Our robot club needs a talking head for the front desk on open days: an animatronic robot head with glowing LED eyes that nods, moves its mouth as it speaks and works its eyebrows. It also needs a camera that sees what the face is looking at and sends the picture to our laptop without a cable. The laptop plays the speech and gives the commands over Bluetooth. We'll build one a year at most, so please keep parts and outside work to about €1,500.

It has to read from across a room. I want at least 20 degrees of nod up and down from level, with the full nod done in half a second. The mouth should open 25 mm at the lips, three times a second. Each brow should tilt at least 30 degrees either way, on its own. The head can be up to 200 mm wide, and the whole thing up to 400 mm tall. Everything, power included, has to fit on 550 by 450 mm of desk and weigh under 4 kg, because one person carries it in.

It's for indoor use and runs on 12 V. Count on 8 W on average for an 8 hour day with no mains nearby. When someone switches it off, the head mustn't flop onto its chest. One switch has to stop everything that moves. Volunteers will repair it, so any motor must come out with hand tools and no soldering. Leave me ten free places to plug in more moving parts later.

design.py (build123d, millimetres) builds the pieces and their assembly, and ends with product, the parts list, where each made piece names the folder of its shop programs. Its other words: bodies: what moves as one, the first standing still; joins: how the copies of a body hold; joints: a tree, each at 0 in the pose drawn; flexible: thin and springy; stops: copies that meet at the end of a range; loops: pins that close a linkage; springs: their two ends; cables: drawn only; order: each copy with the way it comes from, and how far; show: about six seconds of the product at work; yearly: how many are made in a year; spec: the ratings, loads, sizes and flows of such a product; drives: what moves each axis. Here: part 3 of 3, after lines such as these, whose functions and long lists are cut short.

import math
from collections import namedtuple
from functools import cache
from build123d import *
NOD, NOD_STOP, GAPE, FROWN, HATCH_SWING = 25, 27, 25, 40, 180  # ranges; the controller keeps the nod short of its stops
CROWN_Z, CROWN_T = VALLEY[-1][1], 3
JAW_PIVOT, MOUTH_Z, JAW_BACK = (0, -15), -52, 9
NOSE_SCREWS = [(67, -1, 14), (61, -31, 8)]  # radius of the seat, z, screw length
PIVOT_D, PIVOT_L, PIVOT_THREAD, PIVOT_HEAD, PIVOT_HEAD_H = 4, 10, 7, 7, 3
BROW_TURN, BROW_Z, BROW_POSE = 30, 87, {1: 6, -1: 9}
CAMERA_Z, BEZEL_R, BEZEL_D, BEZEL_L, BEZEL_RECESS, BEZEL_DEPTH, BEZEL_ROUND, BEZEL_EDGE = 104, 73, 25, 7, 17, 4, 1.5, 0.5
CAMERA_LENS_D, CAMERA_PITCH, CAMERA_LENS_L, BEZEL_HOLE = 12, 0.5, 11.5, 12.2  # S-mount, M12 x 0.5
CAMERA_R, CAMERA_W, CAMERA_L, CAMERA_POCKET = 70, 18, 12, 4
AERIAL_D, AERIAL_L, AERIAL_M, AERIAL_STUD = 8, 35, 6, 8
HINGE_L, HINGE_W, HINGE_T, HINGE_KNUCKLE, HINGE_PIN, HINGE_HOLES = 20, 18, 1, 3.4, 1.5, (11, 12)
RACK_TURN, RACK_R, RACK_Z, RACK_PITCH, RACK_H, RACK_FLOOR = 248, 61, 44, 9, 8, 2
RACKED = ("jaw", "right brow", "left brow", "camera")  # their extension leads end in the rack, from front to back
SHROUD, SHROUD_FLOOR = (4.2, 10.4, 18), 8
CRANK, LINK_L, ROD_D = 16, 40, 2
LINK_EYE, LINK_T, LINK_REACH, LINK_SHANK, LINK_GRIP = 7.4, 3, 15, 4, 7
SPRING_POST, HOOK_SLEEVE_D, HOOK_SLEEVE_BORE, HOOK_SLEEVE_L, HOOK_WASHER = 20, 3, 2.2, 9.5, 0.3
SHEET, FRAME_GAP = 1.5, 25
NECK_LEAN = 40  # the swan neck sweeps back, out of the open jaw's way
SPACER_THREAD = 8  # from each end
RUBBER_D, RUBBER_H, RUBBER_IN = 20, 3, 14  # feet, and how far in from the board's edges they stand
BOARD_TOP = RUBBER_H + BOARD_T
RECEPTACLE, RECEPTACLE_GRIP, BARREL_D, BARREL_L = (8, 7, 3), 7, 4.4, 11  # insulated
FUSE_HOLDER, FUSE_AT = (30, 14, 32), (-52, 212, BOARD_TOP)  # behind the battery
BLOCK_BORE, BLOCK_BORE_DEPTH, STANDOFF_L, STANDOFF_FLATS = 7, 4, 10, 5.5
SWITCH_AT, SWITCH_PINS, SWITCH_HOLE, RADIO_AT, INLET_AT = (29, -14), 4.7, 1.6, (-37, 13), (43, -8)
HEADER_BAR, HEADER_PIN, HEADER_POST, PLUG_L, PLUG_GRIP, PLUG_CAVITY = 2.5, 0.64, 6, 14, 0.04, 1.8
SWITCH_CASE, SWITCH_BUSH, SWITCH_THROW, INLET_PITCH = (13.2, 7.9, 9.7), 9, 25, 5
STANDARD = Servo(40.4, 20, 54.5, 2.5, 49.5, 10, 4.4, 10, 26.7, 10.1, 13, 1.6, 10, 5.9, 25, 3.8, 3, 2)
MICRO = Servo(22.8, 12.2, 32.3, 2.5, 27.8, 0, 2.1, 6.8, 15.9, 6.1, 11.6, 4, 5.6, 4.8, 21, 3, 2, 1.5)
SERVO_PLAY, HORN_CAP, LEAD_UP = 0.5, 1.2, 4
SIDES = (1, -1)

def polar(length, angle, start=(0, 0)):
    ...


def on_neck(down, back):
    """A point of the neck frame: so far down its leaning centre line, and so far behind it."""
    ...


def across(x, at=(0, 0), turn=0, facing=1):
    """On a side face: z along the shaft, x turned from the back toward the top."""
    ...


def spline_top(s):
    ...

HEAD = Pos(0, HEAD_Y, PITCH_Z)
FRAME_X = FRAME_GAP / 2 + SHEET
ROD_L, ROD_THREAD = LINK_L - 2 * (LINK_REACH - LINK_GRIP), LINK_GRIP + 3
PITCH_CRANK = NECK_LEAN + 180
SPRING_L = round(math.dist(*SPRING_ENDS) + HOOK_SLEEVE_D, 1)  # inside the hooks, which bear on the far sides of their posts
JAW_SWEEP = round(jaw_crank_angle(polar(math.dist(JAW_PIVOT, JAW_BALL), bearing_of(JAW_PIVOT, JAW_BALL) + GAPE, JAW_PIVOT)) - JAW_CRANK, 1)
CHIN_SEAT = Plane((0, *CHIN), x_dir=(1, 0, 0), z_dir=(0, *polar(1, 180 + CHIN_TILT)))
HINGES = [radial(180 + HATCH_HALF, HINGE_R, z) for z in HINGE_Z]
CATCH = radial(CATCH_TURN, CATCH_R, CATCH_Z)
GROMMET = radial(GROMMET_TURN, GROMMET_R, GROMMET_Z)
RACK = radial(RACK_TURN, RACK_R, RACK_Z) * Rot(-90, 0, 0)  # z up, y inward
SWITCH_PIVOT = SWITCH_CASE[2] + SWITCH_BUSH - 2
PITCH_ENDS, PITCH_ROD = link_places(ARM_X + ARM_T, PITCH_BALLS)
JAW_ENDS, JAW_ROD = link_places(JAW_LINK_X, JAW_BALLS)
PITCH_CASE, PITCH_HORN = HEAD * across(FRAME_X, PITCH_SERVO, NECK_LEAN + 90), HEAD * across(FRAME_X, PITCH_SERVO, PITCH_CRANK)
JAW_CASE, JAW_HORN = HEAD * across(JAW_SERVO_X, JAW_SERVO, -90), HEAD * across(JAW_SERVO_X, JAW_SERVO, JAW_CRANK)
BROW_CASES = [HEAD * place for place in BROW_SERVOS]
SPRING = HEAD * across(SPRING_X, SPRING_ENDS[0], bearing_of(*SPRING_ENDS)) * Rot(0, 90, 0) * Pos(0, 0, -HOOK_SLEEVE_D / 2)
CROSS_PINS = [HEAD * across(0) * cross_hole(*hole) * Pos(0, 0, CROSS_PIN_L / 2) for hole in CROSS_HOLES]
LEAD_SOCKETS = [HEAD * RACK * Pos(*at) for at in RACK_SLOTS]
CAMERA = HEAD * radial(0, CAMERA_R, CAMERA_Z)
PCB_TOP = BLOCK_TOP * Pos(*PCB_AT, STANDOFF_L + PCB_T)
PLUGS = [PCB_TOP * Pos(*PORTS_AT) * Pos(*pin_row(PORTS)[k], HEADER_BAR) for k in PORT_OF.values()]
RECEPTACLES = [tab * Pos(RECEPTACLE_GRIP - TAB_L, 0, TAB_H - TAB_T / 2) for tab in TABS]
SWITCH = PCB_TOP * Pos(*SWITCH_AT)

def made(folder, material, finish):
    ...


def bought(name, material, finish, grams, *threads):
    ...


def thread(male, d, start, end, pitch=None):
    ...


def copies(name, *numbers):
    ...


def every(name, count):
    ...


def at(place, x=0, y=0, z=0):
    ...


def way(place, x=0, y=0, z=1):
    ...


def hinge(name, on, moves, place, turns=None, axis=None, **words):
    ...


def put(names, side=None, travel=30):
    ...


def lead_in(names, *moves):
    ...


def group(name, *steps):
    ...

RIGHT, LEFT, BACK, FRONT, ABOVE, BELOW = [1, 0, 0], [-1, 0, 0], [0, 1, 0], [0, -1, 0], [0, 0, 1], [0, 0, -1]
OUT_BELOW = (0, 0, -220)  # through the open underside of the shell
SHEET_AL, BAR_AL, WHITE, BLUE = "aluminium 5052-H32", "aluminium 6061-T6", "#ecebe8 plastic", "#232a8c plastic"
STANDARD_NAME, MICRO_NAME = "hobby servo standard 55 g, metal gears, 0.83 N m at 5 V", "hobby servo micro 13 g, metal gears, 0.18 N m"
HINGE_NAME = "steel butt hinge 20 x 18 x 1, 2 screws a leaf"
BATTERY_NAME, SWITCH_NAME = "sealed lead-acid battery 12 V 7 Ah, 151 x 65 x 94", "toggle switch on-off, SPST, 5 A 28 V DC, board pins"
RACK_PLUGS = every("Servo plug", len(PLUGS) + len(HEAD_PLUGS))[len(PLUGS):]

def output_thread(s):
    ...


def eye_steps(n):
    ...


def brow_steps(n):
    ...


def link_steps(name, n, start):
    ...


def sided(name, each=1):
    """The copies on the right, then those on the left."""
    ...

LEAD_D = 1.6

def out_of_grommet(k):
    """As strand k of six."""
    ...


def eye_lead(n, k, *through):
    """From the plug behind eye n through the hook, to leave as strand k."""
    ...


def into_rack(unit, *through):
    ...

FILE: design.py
def extension(unit, k):
    socket = LEAD_SOCKETS[RACKED.index(unit)]
    return [["head", at(socket, z=SHROUD_FLOOR / 2), BELOW], ["head", at(socket, z=-RACK_FLOOR - 2), BELOW], *out_of_grommet(k)]


def from_servo(case, s):
    local = HEAD.inverse() * case
    return at(local, s.axis - 1, 0, LEAD_UP - s.down), way(local, 1, 0, 0)


def on_bench(*points):
    return [["base", list(p), list(d)] for p, d in points]


def into_plug(k, rise):
    x, y, z = at(PLUGS[k], z=PLUG_L)
    return on_bench(((x + 18, y, z + rise), LEFT), ((x, y, z + 8), BELOW), (at(PLUGS[k], z=HEADER_POST), BELOW))


def hanging(k, bulge, top):
    """The loose loop beside the head, then across the bench to plug k."""
    y = 52 + 2 * k
    return on_bench(((bulge, y + 4, top + RUBBER_H), (-0.15, 0, -1)), ((-106, y, 101), (-0.1, 0, -1)), ((-128, y, 81), (-1, 0, -0.55)),
                    ((-186, y, 44), (-1, 0, -0.55)), ((-226, y, 30), LEFT)) + into_plug(k, 20 + 4 * k)


def from_tab(k):
    return on_bench((at(RECEPTACLES[k], -RECEPTACLE[0] - 1), LEFT), (at(RECEPTACLES[k], -RECEPTACLE[0] - BARREL_L), LEFT))


def to_inlet(k):
    inlet = at(PCB_TOP * Pos(*INLET_AT), 4, (k - 0.5) * INLET_PITCH, 3)
    return on_bench(((-150, 118 - 8 * k, 3), (-0.7, -0.7, 0)), ((-205, inlet[1] + 20 - 14 * k, 8), (-1, -0.5, 0.3)), ((inlet[0] + 14, *inlet[1:]), LEFT), (inlet, LEFT))


FUSE_ENDS = [(at(Pos(*FUSE_AT), k * FUSE_HOLDER[0] / 2, 0, 6), LEFT) for k in SIDES]
battery_leads = [
    ("red", from_tab(1) + on_bench(((-112, 203, 100), (0, 1, -0.8)), ((-80, 216, 81), (1, 0, -0.5)), ((-20, 212, 36), BELOW), FUSE_ENDS[0])),
    ("red", on_bench(FUSE_ENDS[1], ((-114, 198, 16), (-0.7, -0.7, 0))) + to_inlet(0)),
    ("black", from_tab(0) + on_bench(((-120, 138, 81), (-0.4, -0.2, -1))) + to_inlet(1))]


LEAD_X = FRAME_X + LEAD_UP - STANDARD.down
DOWN_NECK = (0, *polar(1, NECK_LEAN - 90))
pitch_lead = [["base", at(HEAD, *p), list(d)] for p, d in [
    from_servo(PITCH_CASE, STANDARD), *[((LEAD_X, *polar(6.5, NECK_LEAN + a, on_neck(24, 6.5))), (0, *polar(1, NECK_LEAN + a - 90))) for a in range(180, -1, -45)],
    ((LEAD_X, *on_neck(76, 13)), DOWN_NECK), ((LEAD_X, 62, -88), (0, -0.3, -1)), ((LEAD_X, 50, -135), BELOW)]] + \
    on_bench(((-16, 50, 19), (-0.6, 0.5, -0.6)), ((-45, 60, BOARD_TOP + 1.5), LEFT), ((-110, 54, BOARD_TOP + 1.5), LEFT), ((-165, 44, 3), LEFT),
             ((-222, 48, 20), (-1, 0, 0.7))) + into_plug(0, 18)
unit_leads = [
    into_rack("jaw", from_servo(JAW_CASE, MICRO), ((-28, -32, -39), LEFT), ((-37, -30, -28), (-0.2, 0.1, 1)), ((-44, -27, 8), (-0.4, 0.1, 1)),
              ((-60, -18, 50), (0, 0.2, 1)), ((-61, -2, 82), BACK)),
    into_rack("right brow", from_servo(BROW_CASES[1], MICRO), ((-31, -31, 70), (-0.4, 0.9, 0)), ((-46, 4, 84), (-0.5, 0.8, 0))),
    into_rack("left brow", from_servo(BROW_CASES[0], MICRO), ((16, -31, 70), (-0.7, 0.7, 0)), ((-40, 18, 84), (-0.8, 0.5, 0))),
    into_rack("camera", ((-4, CAMERA_L - CAMERA_R, CAMERA_Z - 4), BACK), ((-10, -30, 98), (-0.3, 1, -0.1)), ((-40, 26, 90), (-0.6, 0.6, -0.3)))]
head_leads = [
    extension("jaw", 3) + hanging(1, -98, 140), extension("left brow", 1) + hanging(2, -114, 138), extension("right brow", 2) + hanging(3, -119, 150),
    eye_lead(0, 5, ((14, -22, 32), LEFT), ((-36, -18, 27), LEFT)) + hanging(5, -96, 132),
    eye_lead(1, 4, ((-42, -21, 27), (-0.9, 0.3, -0.3))) + hanging(6, -100, 146), extension("camera", 0) + hanging(4, -117, 146)]

product = {
    "name": "Animatronic robot head with LED eyes",
    "yearly": 1,
    "pieces": {
        "Shell": made("shell", "PA12", WHITE),
        "Hatch": made("hatch", "PA12", WHITE),
        "Jaw": made("jaw", "PA12", WHITE),
        "Chin lug": made("chin_lug", "PA12", WHITE),
        "Ear": made("ear", "PA12", BLUE),
        "Brow": made("brow", "resin", BLUE),
        "Eye ring": made("eye_ring", "PA12", WHITE),
        "Lens": made("lens", "acrylic", "clear"),
        "Tint disc": made("tint_disc", "PET", "clear #10164e"),
        "Eye board": made("eye_board", "FR4", "green"),
        "Camera bezel": made("camera_bezel", BAR_AL, "#45454c anodised aluminium"),
        "Lock ring": made("lock_ring", BAR_AL, "aluminium"),
        "Servo clip": made("servo_clip", "PA12", WHITE),
        "Jaw bracket": made("jaw_bracket", SHEET_AL, "aluminium"),
        "Striker": made("striker", "stainless steel 430", "stainless steel"),
        "Pitch shaft": made("pitch_shaft", "stainless steel 304", "stainless steel"),
        "Shaft hub": made("shaft_hub", BAR_AL, "aluminium"),
        "Pitch arm": made("pitch_arm", BAR_AL, "aluminium"),
        "Bearing support": made("bearing_support", BAR_AL, "aluminium"),
        "Bearing spacer": made("bearing_spacer", BAR_AL, "aluminium"),
        "Arm sleeve": made("arm_sleeve", BAR_AL, "aluminium"),
        "Pushrod": {**made("pushrod", "stainless steel 304", "stainless steel"),
                    "threads": [thread(True, ROD_D, (0, 0, z), (0, 0, abs(z - ROD_THREAD))) for z in (0, ROD_L)]},
        "Balance spring": made("balance_spring", "spring steel", "steel"),
        "Hook sleeve": made("hook_sleeve", "brass C260", "brass"),
        "Neck frame": made("neck_frame", SHEET_AL, "aluminium"),
        "Left post side": made("left_post_side", SHEET_AL, "aluminium"),
        "Right post side": made("right_post_side", SHEET_AL, "aluminium"),
        "Post cover": made("post_cover", SHEET_AL, "aluminium"),
        "Base disc": made("base_disc", SHEET_AL, "polished aluminium"),
        "Base board": made("base_board", "plywood", "plywood"),
        "Battery strap": made("battery_strap", SHEET_AL, "aluminium"),
        "Controller block": made("controller_block", "plywood", "plywood"),
        "Heat sink": made("heat_sink", "aluminium 6063-T6", "aluminium"),
        "Controller board": made("controller_board", "FR4", "green"),
        "Pitch servo": bought(STANDARD_NAME, "pa6, glass-filled", "black plastic", 53.8),
        "Pitch servo output": bought(STANDARD_NAME, "brass", "brass", 1.2, output_thread(STANDARD)),
        "Pitch horn": bought("servo horn, aluminium, one arm 16 mm, 25 teeth", "aluminium", "aluminium", 1.3),
        "Micro servo": bought(MICRO_NAME, "pa6, glass-filled", "black plastic", 12.7),
        "Micro servo output": bought(MICRO_NAME, "brass", "brass", 0.7, output_thread(MICRO)),
        "Jaw horn": bought("servo horn, one arm 16 mm, 21 teeth", "pom", "white plastic", 0.4),
        "Link socket": {**bought("ball link socket M2, 15 mm, clips on a 4.8 mm ball", "pa6", "black plastic", 0.25,
                                 thread(False, ROD_D, (LINK_REACH, 0, 0), (LINK_REACH - LINK_GRIP - 1.5, 0, 0))), "flexible": True},  # its eye, 1.3 thick, springs 0.3 over the ball
        "Link ball": bought("link ball 4.8 mm, for an M2 screw", "brass", "nickel plated", 0.45),
        "Cross pin": {**bought("slotted spring pin ISO 8752 2.5 x 16, heavy duty, 4.38 kN", "spring steel", "oiled spring steel", 0.368), "flexible": True},
        "Stop post": bought("aluminium round spacer M3 x 15, plain, outside 6", "aluminium", "plain aluminium", 0.82),
        "Bearing outer ring": {"bought": "BEARING 688"},
        "Bearing inner ring": {"bought": "BEARING 688"},
        "Frame spacer": bought("hexagon standoff M3 x 25, female-female, 5.5 across flats, brass", "brass", "brass", 4.82,
                               *[thread(False, 3, (0, 0, z), (0, 0, abs(z - SPACER_THREAD))) for z in (0, FRAME_GAP)]),
        "Post nut": {"bought": "CLINCH M3"},
        "Rubber foot": bought("rubber foot 20 x 3, self-adhesive", "rubber", "black rubber", 1.1),
        "Tee nut": bought("tee nut M4 x 8, four prongs, steel", "mild steel", "zinc steel", 2, thread(False, 4, (0, 0, -6.9), (0, 0, 1.1))),
        "Jaw bush": bought("flanged plain bush 4 x 5.5 x 6, flange 9.5, plastic", "filled pa6 with solid lubricant", "dark grey plastic", 0.15),
        "Jaw insert": {"bought": "INSERT M3x6"},
        "Jaw pivot": bought("shoulder screw 4 x 10, M3, 12.9", "alloy steel 12.9", "blackened steel", 2.1, thread(True, 3, (0, 0, 0), (0, 0, -PIVOT_THREAD))),
        "Fixed leaf": bought(HINGE_NAME, "mild steel", "zinc steel", 2),
        "Moving leaf": bought(HINGE_NAME, "mild steel", "zinc steel", 1.4),
        "Magnet": {"bought": "MAGNET 6x3"},
        "Grommet": bought("rubber grommet for a 14 mm hole, 14 x 10, 1.5 mm panel", "rubber", "black rubber", 0.95),
        "Cable tie": bought("nylon tie 4.8 wide, 220 N, closed round a 6.4 bundle", "pa66", "black plastic", 0.55),
        "Camera": bought("wireless camera 18 x 18, 2.4 GHz, M12 lens, 5 V 0.6 W", "abs", "black plastic", 9, thread(True, CAMERA_LENS_D, (0, 0, 0), (0, 0, CAMERA_LENS_L), CAMERA_PITCH)),
        "Aerial": bought("stub aerial 2.4 GHz, 8 x 35, M6 stud, with coaxial lead", "tpe", "black plastic", 4, thread(True, AERIAL_M, (0, 0, 0), (0, 0, -AERIAL_STUD))),
        "Eye LED": {"bought": "LED 5", "finish": "blue"},
        "Reflector": bought("torch reflector 43.6 x 27.5, aluminium, mirror finish", "aluminium", "polished aluminium", 4),
        "Eye socket": bought("board socket JST B2B-PH-K, 2 poles at 2 mm, keyed, 2 A", "pa66", "white plastic", 0.12),
        "Eye plug": bought("plug JST PHR-2, 2 poles at 2 mm, keyed, crimped, 2 A", "pa66", "white plastic", 0.1),
        "Lead socket": bought("keyed socket of a servo extension lead, 3 poles at 2.54 mm, AWG 26, 3 A", "pa6", "black plastic", 0.8),
        "Battery": bought(BATTERY_NAME, "abs", "#1b2220 plastic", 2100),
        "Battery tab": bought(BATTERY_NAME, "brass", "tinned", 0.5),
        "Tab receptacle": bought("push-on receptacle 4.8 x 0.8, fully insulated, crimped, 10 A", "pa6", "red plastic", 0.7),
        "Fuse holder": bought("in-line blade fuse holder with cap, fuse 5 A 32 V", "pvc", "black plastic", 14),
        "Regulator": bought("step-down regulator LM2596T-5, 5 V 3 A, TO-220 with five leads", "epoxy", "black plastic", 2),
        "Port header": bought("pin header 3x20, 2.54 mm pitch, straight, 3 A", "pbt, glass-filled", "black plastic", 3.6),
        "Servo plug": bought("servo plug, 3 poles at 2.54 mm, 5 V in the middle, 3 A", "pa6", "black plastic", 0.5),
        "Radio module": bought("Bluetooth serial module HC-06, 5 V 0.2 W", "FR4", "blue plastic", 3.5),
        "Main switch": bought(SWITCH_NAME, "thermoset plastic", "black plastic", 3.4),
        "Switch lever": bought(SWITCH_NAME, "brass", "chrome", 0.9),
        "Standoff": bought("hexagon standoff M3 x 10, female-female, 5.5 across flats, brass", "brass", "brass", 1.8, thread(False, 3, (0, 0, 0), (0, 0, STANDOFF_L))),
        **{name: {"bought": size, "finish": "zinc steel"} for size, names in {
            "ISO7380 M3x6": ["Pitch horn screw", "Board screw"], "ISO7045 M2x5": ["Spline screw"], "ISO7045 M3x12": ["Hub screw"],
            "ISO7380 M3x8": ["Post screw", "Side screw", "Frame screw", "Throat screw", "Support screw", "Regulator screw"], "ISO7380 M3x10": ["Pitch servo screw"],
            "ISO7380 M3x12": ["Block screw", "Spring anchor"], "ISO4762 M3x22": ["Stop screw"], "ISO4762 M2x12": ["Ball screw"], "ISO4762 M2x5": ["Jaw servo screw"],
            "TAPPING 2.2x6.5": ["Eye board screw"], "WOOD 2x8": ["Hinge screw"], f"ISO4762 M2x{SPRING_POST}": ["Spring post"],
            "ISO10511 M2": ["Ball nut", "Hook nut"], "ISO4032 M2": ["Rod nut"], "ISO4032 M3": ["Anchor nut"],
            "ISO4035 M6": ["Aerial nut"], "ISO7089 M3": ["Servo washer"], "ISO7089 M2": ["Hook washer"]}.items() for name in names},
        **{name: {"bought": size, "finish": "blackened steel"} for name, size in {
            "Disc screw": "ISO7380 M4x10", "Strap screw": "ISO7380 M4x10", "Chin screw": "TAPPING 2.2x9.5", "Brow servo screw": "TAPPING 2x18",
            "Upper nose screw": f"ISO7045 M2x{NOSE_SCREWS[0][2]}", "Lower nose screw": f"ISO7045 M2x{NOSE_SCREWS[1][2]}"}.items()},
    },
    "bodies": {
        "base": ["Base board-1"],
        "head": ["Shell-1", "Pitch shaft-1", "Pitch arm-1", "Link ball-2", "Ball screw-1", "Camera-1", "Camera bezel-1", "Lock ring-1", "Aerial-1", "Aerial nut-1",
                 "Jaw bracket-1", "Upper nose screw-1", "Lower nose screw-1", "Magnet-1", "Grommet-1", "Cable tie-1", "Arm sleeve-1",
                 *[copy for name in ("Bearing inner ring", "Shaft hub", "Ear", "Eye ring", "Tint disc", "Lens", "Reflector", "Eye board", "Eye LED", "Eye socket", "Eye plug",
                                     "Servo clip", "Jaw servo screw", "Jaw bush", "Fixed leaf") for copy in every(name, 2)],
                 *[copy for name in ("Hub screw", "Eye board screw", "Brow servo screw", "Hinge screw", "Lead socket") for copy in every(name, 4)],
                 *every("Cross pin", 3), *every("Micro servo", 3), *RACK_PLUGS],
        "pitch horn": ["Pitch servo output-1", "Pitch horn-1", "Pitch horn screw-1", "Link ball-1", "Spring post-1", "Hook sleeve-1", "Hook washer-1", "Hook nut-1"],
        "pitch rod": ["Pushrod-1", *copies("Link socket", 1, 2), *copies("Rod nut", 1, 2)],
        "jaw": ["Jaw-1", "Chin lug-1", "Link ball-4", "Ball screw-3", "Ball nut-2", *every("Chin screw", 2), *every("Jaw insert", 2), *every("Jaw pivot", 2)],
        "jaw horn": ["Micro servo output-3", "Jaw horn-1", "Spline screw-3", "Link ball-3", "Ball screw-2", "Ball nut-1"],
        "jaw rod": ["Pushrod-2", *copies("Link socket", 3, 4), *copies("Rod nut", 3, 4)],
        "left brow": ["Micro servo output-1", "Brow-1", "Spline screw-1"],
        "right brow": ["Micro servo output-2", "Brow-2", "Spline screw-2"],
        "hatch": ["Hatch-1", "Striker-1", *every("Moving leaf", 2), *copies("Hinge screw", 5, 6, 7, 8)],
        "switch lever": ["Switch lever-1"],
    },
    # Screws in metal threads get medium threadlocker; the nuts on the moving links have nylon rings or are jammed.
    # The screws of disc and strap get 0.8 N m, which is 6.5 MPa on the wood under the tee nuts; the hubs' screws get 0.3, since the pockets carry the torque.
    "joins": [
        *[[nut, "Base board-1", "press"] for nut in every("Tee nut", 4)],  # prongs driven into the wood
        *[[part, "Base board-1", "glue"] for part in (*every("Rubber foot", 4), "Fuse holder-1")],  # the fuse holder with foam tape
        *[[f"Post nut-{n}", sheet, "press"] for n, sheet in enumerate(("Post cover-1", "Post cover-1", "Right post side-1", "Left post side-1"), 1)],
        *[[f"Cross pin-{n}", held, "press"] for n, plate in enumerate(("Pitch arm-1", "Shaft hub-1", "Shaft hub-2"), 1) for held in (plate, "Pitch shaft-1")],  # squeezed in, so that no blow reaches the bearings
        *[[f"Jaw insert-{n}", "Jaw-1", "press"] for n in (1, 2)],  # knurled, and melted in with a hot tip
        *[[f"Jaw bush-{n}", "Shell-1", "press"] for n in (1, 2)],  # the jaw's arm traps its flange
        *[[f"{name}-{n}", other, how] for n in (1, 2) for name, other, how in
          [("Ear", "Shell-1", "snap"), ("Eye ring", "Shell-1", "snap"), ("Servo clip", f"Micro servo-{n}", "snap"), ("Tint disc", f"Lens-{n}", "glue"),
           ("Eye LED", f"Eye board-{n}", "solder"), ("Eye socket", f"Eye board-{n}", "solder")]],
        *[[socket, "Shell-1", "glue"] for socket in every("Lead socket", len(RACKED))],
        ["Magnet-1", "Shell-1", "glue"], ["Striker-1", "Hatch-1", "glue"], *[[tab, "Battery-1", "glue"] for tab in every("Battery tab", 2)],
        *[[part, "Controller board-1", "solder"] for part in (*every("Regulator", 2), "Port header-1", "Radio module-1", "Main switch-1")],
        *[[plug, "Port header-1", "press"] for plug in every("Servo plug", len(PLUGS))],  # sprung contacts grip; they pull off by hand
        *[[plug, f"Lead socket-{n}", "press"] for n, plug in enumerate(RACK_PLUGS, 1)],  # the same
        *[[f"{a}-{n}", f"{b}-{n}", "press"] for a, b in (("Tab receptacle", "Battery tab"), ("Eye plug", "Eye socket")) for n in (1, 2)],  # the same
    ],

    "joints": [
        hinge("pitch", "base", "head", HEAD, [-NOD_STOP, NOD_STOP], RIGHT),
        hinge("pitch servo", "base", "pitch horn", PITCH_HORN, [-NOD_STOP, NOD_STOP]),
        hinge("pitch link", "pitch horn", "pitch rod", PITCH_ENDS[0]),
        hinge("jaw", "head", "jaw", HEAD * across(0, JAW_PIVOT), [0, GAPE]),
        hinge("jaw servo", "head", "jaw horn", JAW_HORN, [0, JAW_SWEEP]),
        hinge("jaw link", "jaw horn", "jaw rod", JAW_ENDS[0]),
        *[hinge(name, "head", name, place * Pos(0, 0, spline_top(MICRO)), [k * BROW_POSE[k] - FROWN, k * BROW_POSE[k] + FROWN])
          for name, k, place in zip(("left brow", "right brow"), SIDES, BROW_CASES)],
        hinge("hatch", "head", "hatch", HEAD * HINGES[0] * Pos(0, 0, HINGE_KNUCKLE / 2), [0, HATCH_SWING], ABOVE, holds_by=["Magnet-1", "Striker-1"]),
        hinge("main switch", "base", "switch lever", SWITCH * Pos(0, 0, SWITCH_PIVOT), [0, SWITCH_THROW], BACK, holds_by=["Main switch-1", "Switch lever-1"]),
    ],
    "springs": [{"copy": "Balance spring-1", "from": ["base", at(SPRING)], "to": ["pitch horn", at(SPRING, z=SPRING_L)]}],
    "stops": [{"joint": "hatch", "at": 0, "between": ["Striker-1", "Magnet-1"]},
              *[{"joint": "pitch", "at": k * NOD_STOP, "between": ["Pitch arm-1", "Stop post-1"]} for k in SIDES]],
    "loops": [{"between": ["pitch rod", "head"], "at": at(PITCH_ENDS[1]), "axis": RIGHT}, {"between": ["jaw rod", "jaw"], "at": at(JAW_ENDS[1]), "axis": RIGHT}],
    # At 5 V the standard servo stalls at 0.83 N m and the micro at 0.18; a third of that is for steady use. The jaw's link gears down 3 to 1 and loses a sixth.
    "drives": [
        {"joint": "pitch", "by": ["Pitch servo-1", "Pitch servo output-1"], "rated": 0.28, "peak": 0.83, "speed": 290},
        {"joint": "jaw", "by": ["Micro servo-3", "Micro servo output-3"], "rated": 0.15, "peak": 0.45, "speed": 190},
        {"joint": "left brow", "by": ["Micro servo-1", "Micro servo output-1"], "rated": 0.06, "peak": 0.18, "speed": 600},
        {"joint": "right brow", "by": ["Micro servo-2", "Micro servo output-2"], "rated": 0.06, "peak": 0.18, "speed": 600},
    ],
    # 12 V rail: the 7 Ah battery, a 5 A fuse in the red lead beside it, 1 mm2 leads to the inlet terminal, the board's own fuse and the main switch, which cuts all drives.
    # A voltage monitor warns the processor at 11.5 V, shuts both converters down at 11.0 and lets them start again at 12.0. The battery is charged at its own tabs.
    # 5 V rail A: an LM2596 on the heat sink, 3 A; it feeds the middle pin of ports 16 to 19, with pitch and jaw, 2.5 A stalled.
    # 5 V rail B: a second LM2596, 3 A; it feeds ports 0 to 15, with brows and camera, the processor and the radio, 1.8 A in all.
    # Each pair of ports has a resettable fuse, which trips at twice its rating and so under the converters' least limit of 3.6 A; no two servos share one.
    # Pitch servo, 1.7 A stalled: port 19, fuse 1.75 A, orange lead of AWG 22 down the neck. Its driver and potentiometer are in its case, as with all four servos.
    # Jaw servo and both brow servos, 0.8 A each stalled: ports 17, 15 and 13, fuses 1.1 A, red extension leads through the grommet to keyed sockets inside the hatch.
    # Eyes, 13 mA each through 150 ohms on their boards: ports 1 and 0, fuse 0.25 A, each switched by a transistor, through the grommet to a keyed plug on each board.
    # Camera, 0.12 A: the 5 V pin of port 11, fuse 0.25 A, by a fourth extension lead; its video leaves by the coaxial lead and the aerial.
    # A tie round the six leads bears on the inside of the grommet and takes any pull. Each lead of two or three wires is drawn as one strand
    "cables": [
        {"d": LEAD_D, "finish": "orange plastic", "through": pitch_lead},
        *[{"d": LEAD_D, "finish": "red plastic", "through": lead} for lead in unit_leads],
        *[{"d": LEAD_D, "finish": f"{colour} plastic", "through": lead} for lead, colour in zip(head_leads, ("red", "red", "red", "orange", "white", "red"))],
        {"d": 1.2, "finish": "black plastic", "through": [["head", at(CAMERA, 4, 0, -CAMERA_L), BACK], ["head", at(HEAD, 2, -14, CAMERA_Z), BACK],
                                                          ["head", at(HEAD, z=CROWN_Z - AERIAL_STUD), ABOVE]]},
        *[{"d": 2.2, "finish": f"{colour} plastic", "through": lead} for colour, lead in battery_leads],
    ],
    "order": [
        put("Base board-1"), put(every("Tee nut", 4), BELOW), put(every("Rubber foot", 4), BELOW),
        group("cover", put("Post cover-1"), put(copies("Post nut", 1, 2), ABOVE, 20)),
        *[group(f"{hand} side".lower(), put(f"{hand} post side-1"), put(f"Post nut-{n}", ABOVE)) for n, hand in ((3, "Right"), (4, "Left"))],
        group("anchor", put("Spring anchor-1"), put("Anchor nut-1", LEFT)), group("stop", put("Stop screw-1"), put("Stop post-1", LEFT)),
        group("neck",
              put("Bearing support-1"), put("Bearing spacer-1", RIGHT), put(["Bearing outer ring-2", "Bearing inner ring-2"], LEFT),
              put(["Bearing outer ring-1", "Bearing inner ring-1"], RIGHT), put("Neck frame-2", LEFT), put(every("Support screw", 2), LEFT), put("@left side", LEFT),
              *[step for n, screw in enumerate((*every("Frame screw", 4), "Throat screw-2", *copies("Side screw", 3, 4)), 1) for step in (put(f"Frame spacer-{n}", RIGHT), put(screw, LEFT))],
              put("Neck frame-1", RIGHT), put("Throat screw-1", RIGHT), put("@stop", RIGHT), put("@anchor", RIGHT),
              put("@right side", RIGHT), put(every("Side screw", 2), RIGHT), put("@cover", FRONT, 80), put("Base disc-1", BELOW), put(every("Post screw", 4), BELOW)),
        put("@neck", ABOVE), put(every("Disc screw", 2), ABOVE),
        put(["Pitch servo-1", "Pitch servo output-1"], RIGHT, 40), put(every("Servo washer", 4), RIGHT), put(every("Pitch servo screw", 4), RIGHT),
        group("shaft", put("Pitch shaft-1"), put("Shaft hub-2", LEFT), put("Cross pin-3", ABOVE)), put("@shaft", LEFT, 70),
        put("Arm sleeve-1", RIGHT, 40), put("Pitch arm-1", RIGHT), put("Cross pin-1", way(CROSS_PINS[0], z=-1)), put("Shaft hub-1", RIGHT), put("Cross pin-2", ABOVE),
        put("Link ball-2", RIGHT), put("Ball screw-1", RIGHT),
        group("pitch crank", put("Pitch horn-1"), put("Link ball-1", RIGHT), put("Spring post-1", RIGHT), *[put(f"Hook {name}-1", LEFT) for name in ("sleeve", "washer", "nut")]),
        put("@pitch crank", RIGHT), put("Pitch horn screw-1", RIGHT),
        link_steps("pitch pushrod", 1, PITCH_ENDS[0]), lead_in("@pitch pushrod", (5.5, 0, 0), (0, *polar(30, PITCH_CRANK))), put("Balance spring-1", [0, *polar(1, PITCH_CRANK)]),
        group("jaw crank", put("Jaw horn-1"), put("Link ball-3", RIGHT), put("Ball screw-2", RIGHT), put("Ball nut-1", LEFT)),
        group("jaw drive", put("Jaw bracket-1"), put(["Micro servo-3", "Micro servo output-3"], BACK), put(every("Jaw servo screw", 2), RIGHT),
              put("@jaw crank", RIGHT), put("Spline screw-3", RIGHT)),
        # The six leads are threaded out through the grommet one by one, before the tie goes round them.
        group("head",
              put("Shell-1"), put("Aerial-1", ABOVE), put("Aerial nut-1", BELOW, 220), lead_in("Camera-1", (0, 50, 0), OUT_BELOW), put("Camera bezel-1", FRONT), put("Lock ring-1", FRONT),
              *brow_steps(1), *brow_steps(2), *[lead_in(f"Jaw bush-{n}", (-20 * k, 0, 0), OUT_BELOW) for n, k in zip((1, 2), SIDES)],
              put("Magnet-1", way(CATCH)), put("Grommet-1", way(GROMMET)), lead_in("@jaw drive", (0, 25, 0), OUT_BELOW), put(["Upper nose screw-1", "Lower nose screw-1"], FRONT),
              *eye_steps(1), *eye_steps(2), *[lead_in(socket, way(RACK, y=40, z=0), OUT_BELOW) for socket in every("Lead socket", len(RACKED))],
              *[lead_in(plug, (0, 0, 15), way(RACK, y=40, z=0), OUT_BELOW) for plug in RACK_PLUGS], lead_in("Cable tie-1", way(GROMMET, z=-35), OUT_BELOW)),
        put("@head", ABOVE, 150), *sided("Hub screw", 2),
        group("lug", put("Chin lug-1"), put("Link ball-4", RIGHT), put("Ball screw-3", RIGHT), put("Ball nut-2", LEFT)),
        group("jaw", put("Jaw-1"), *sided("Jaw insert"), put("@lug", way(Location(CHIN_SEAT), z=-1)), put(every("Chin screw", 2), way(Location(CHIN_SEAT)))),
        lead_in("@jaw", (0, 0, -50), (0, -120, 0)), *sided("Jaw pivot"),
        link_steps("jaw pushrod", 2, JAW_ENDS[0]), lead_in("@jaw pushrod", (6, 0, 0), (0, 20, 0), (0, 0, -85), (60, 0, 0)), *sided("Ear"),
        group("hatch", put("Hatch-1"), put("Striker-1", way(CATCH, z=-1)), *[put([f"Fixed leaf-{n}", f"Moving leaf-{n}"], way(HINGES[0])) for n in (1, 2)],
              put(copies("Hinge screw", 5, 6, 7, 8), way(HINGES[0]))),
        put("@hatch", BACK, 40), put(every("Hinge screw", 4), way(HINGES[0])),
        group("board", put("Controller board-1"), put([*every("Regulator", 2), "Port header-1", "Radio module-1"], ABOVE), put(["Main switch-1", "Switch lever-1"], ABOVE)),
        group("controller", put("Controller block-1"), put([*every("Standoff", 4), "Heat sink-1"], ABOVE), put(every("Block screw", 6), BELOW),
              put("@board", ABOVE, 50), put(every("Board screw", 4), ABOVE), put(every("Regulator screw", 2), BACK, 15)),
        put("@controller", ABOVE), *[put(plug, ABOVE) for plug in every("Servo plug", len(PLUGS))], put(["Battery-1", *every("Battery tab", 2)], ABOVE),
        put("Fuse holder-1", ABOVE), put(every("Tab receptacle", 2), LEFT),
        put("Battery strap-1", ABOVE, 110), put(every("Strap screw", 2), ABOVE),  # once the receptacles cover the tabs
    ],
    "show": [
        {"light": True, "move": {"pitch": -14, "left brow": -25, "right brow": 25}, "seconds": 0.9},
        {"move": {"jaw": GAPE}, "seconds": 0.4}, {"move": {"jaw": 3}, "seconds": 0.3},
        {"move": {"jaw": 18, "pitch": -NOD}, "seconds": 0.5}, {"move": {"jaw": 0, "pitch": 0, "right brow": -30}, "seconds": 0.7},
        {"move": {"pitch": NOD, "left brow": 40, "right brow": -40, "jaw": 12}, "seconds": 0.9},
        {"move": {"pitch": 5, "jaw": 0}, "seconds": 0.5}, {"move": {"pitch": 16, "jaw": 20}, "seconds": 0.5},
        {"move": {"pitch": 0, "jaw": 4, "left brow": -30, "right brow": 30}, "seconds": 0.6},
        {"move": {"jaw": 15}, "seconds": 0.3}, {"move": {"jaw": 0, "left brow": 0, "right brow": 0}, "seconds": 0.5},
    ],
    "spec": {"grams": 3505, "volts": 12, "watts": 8, "run_hours": 8},
}
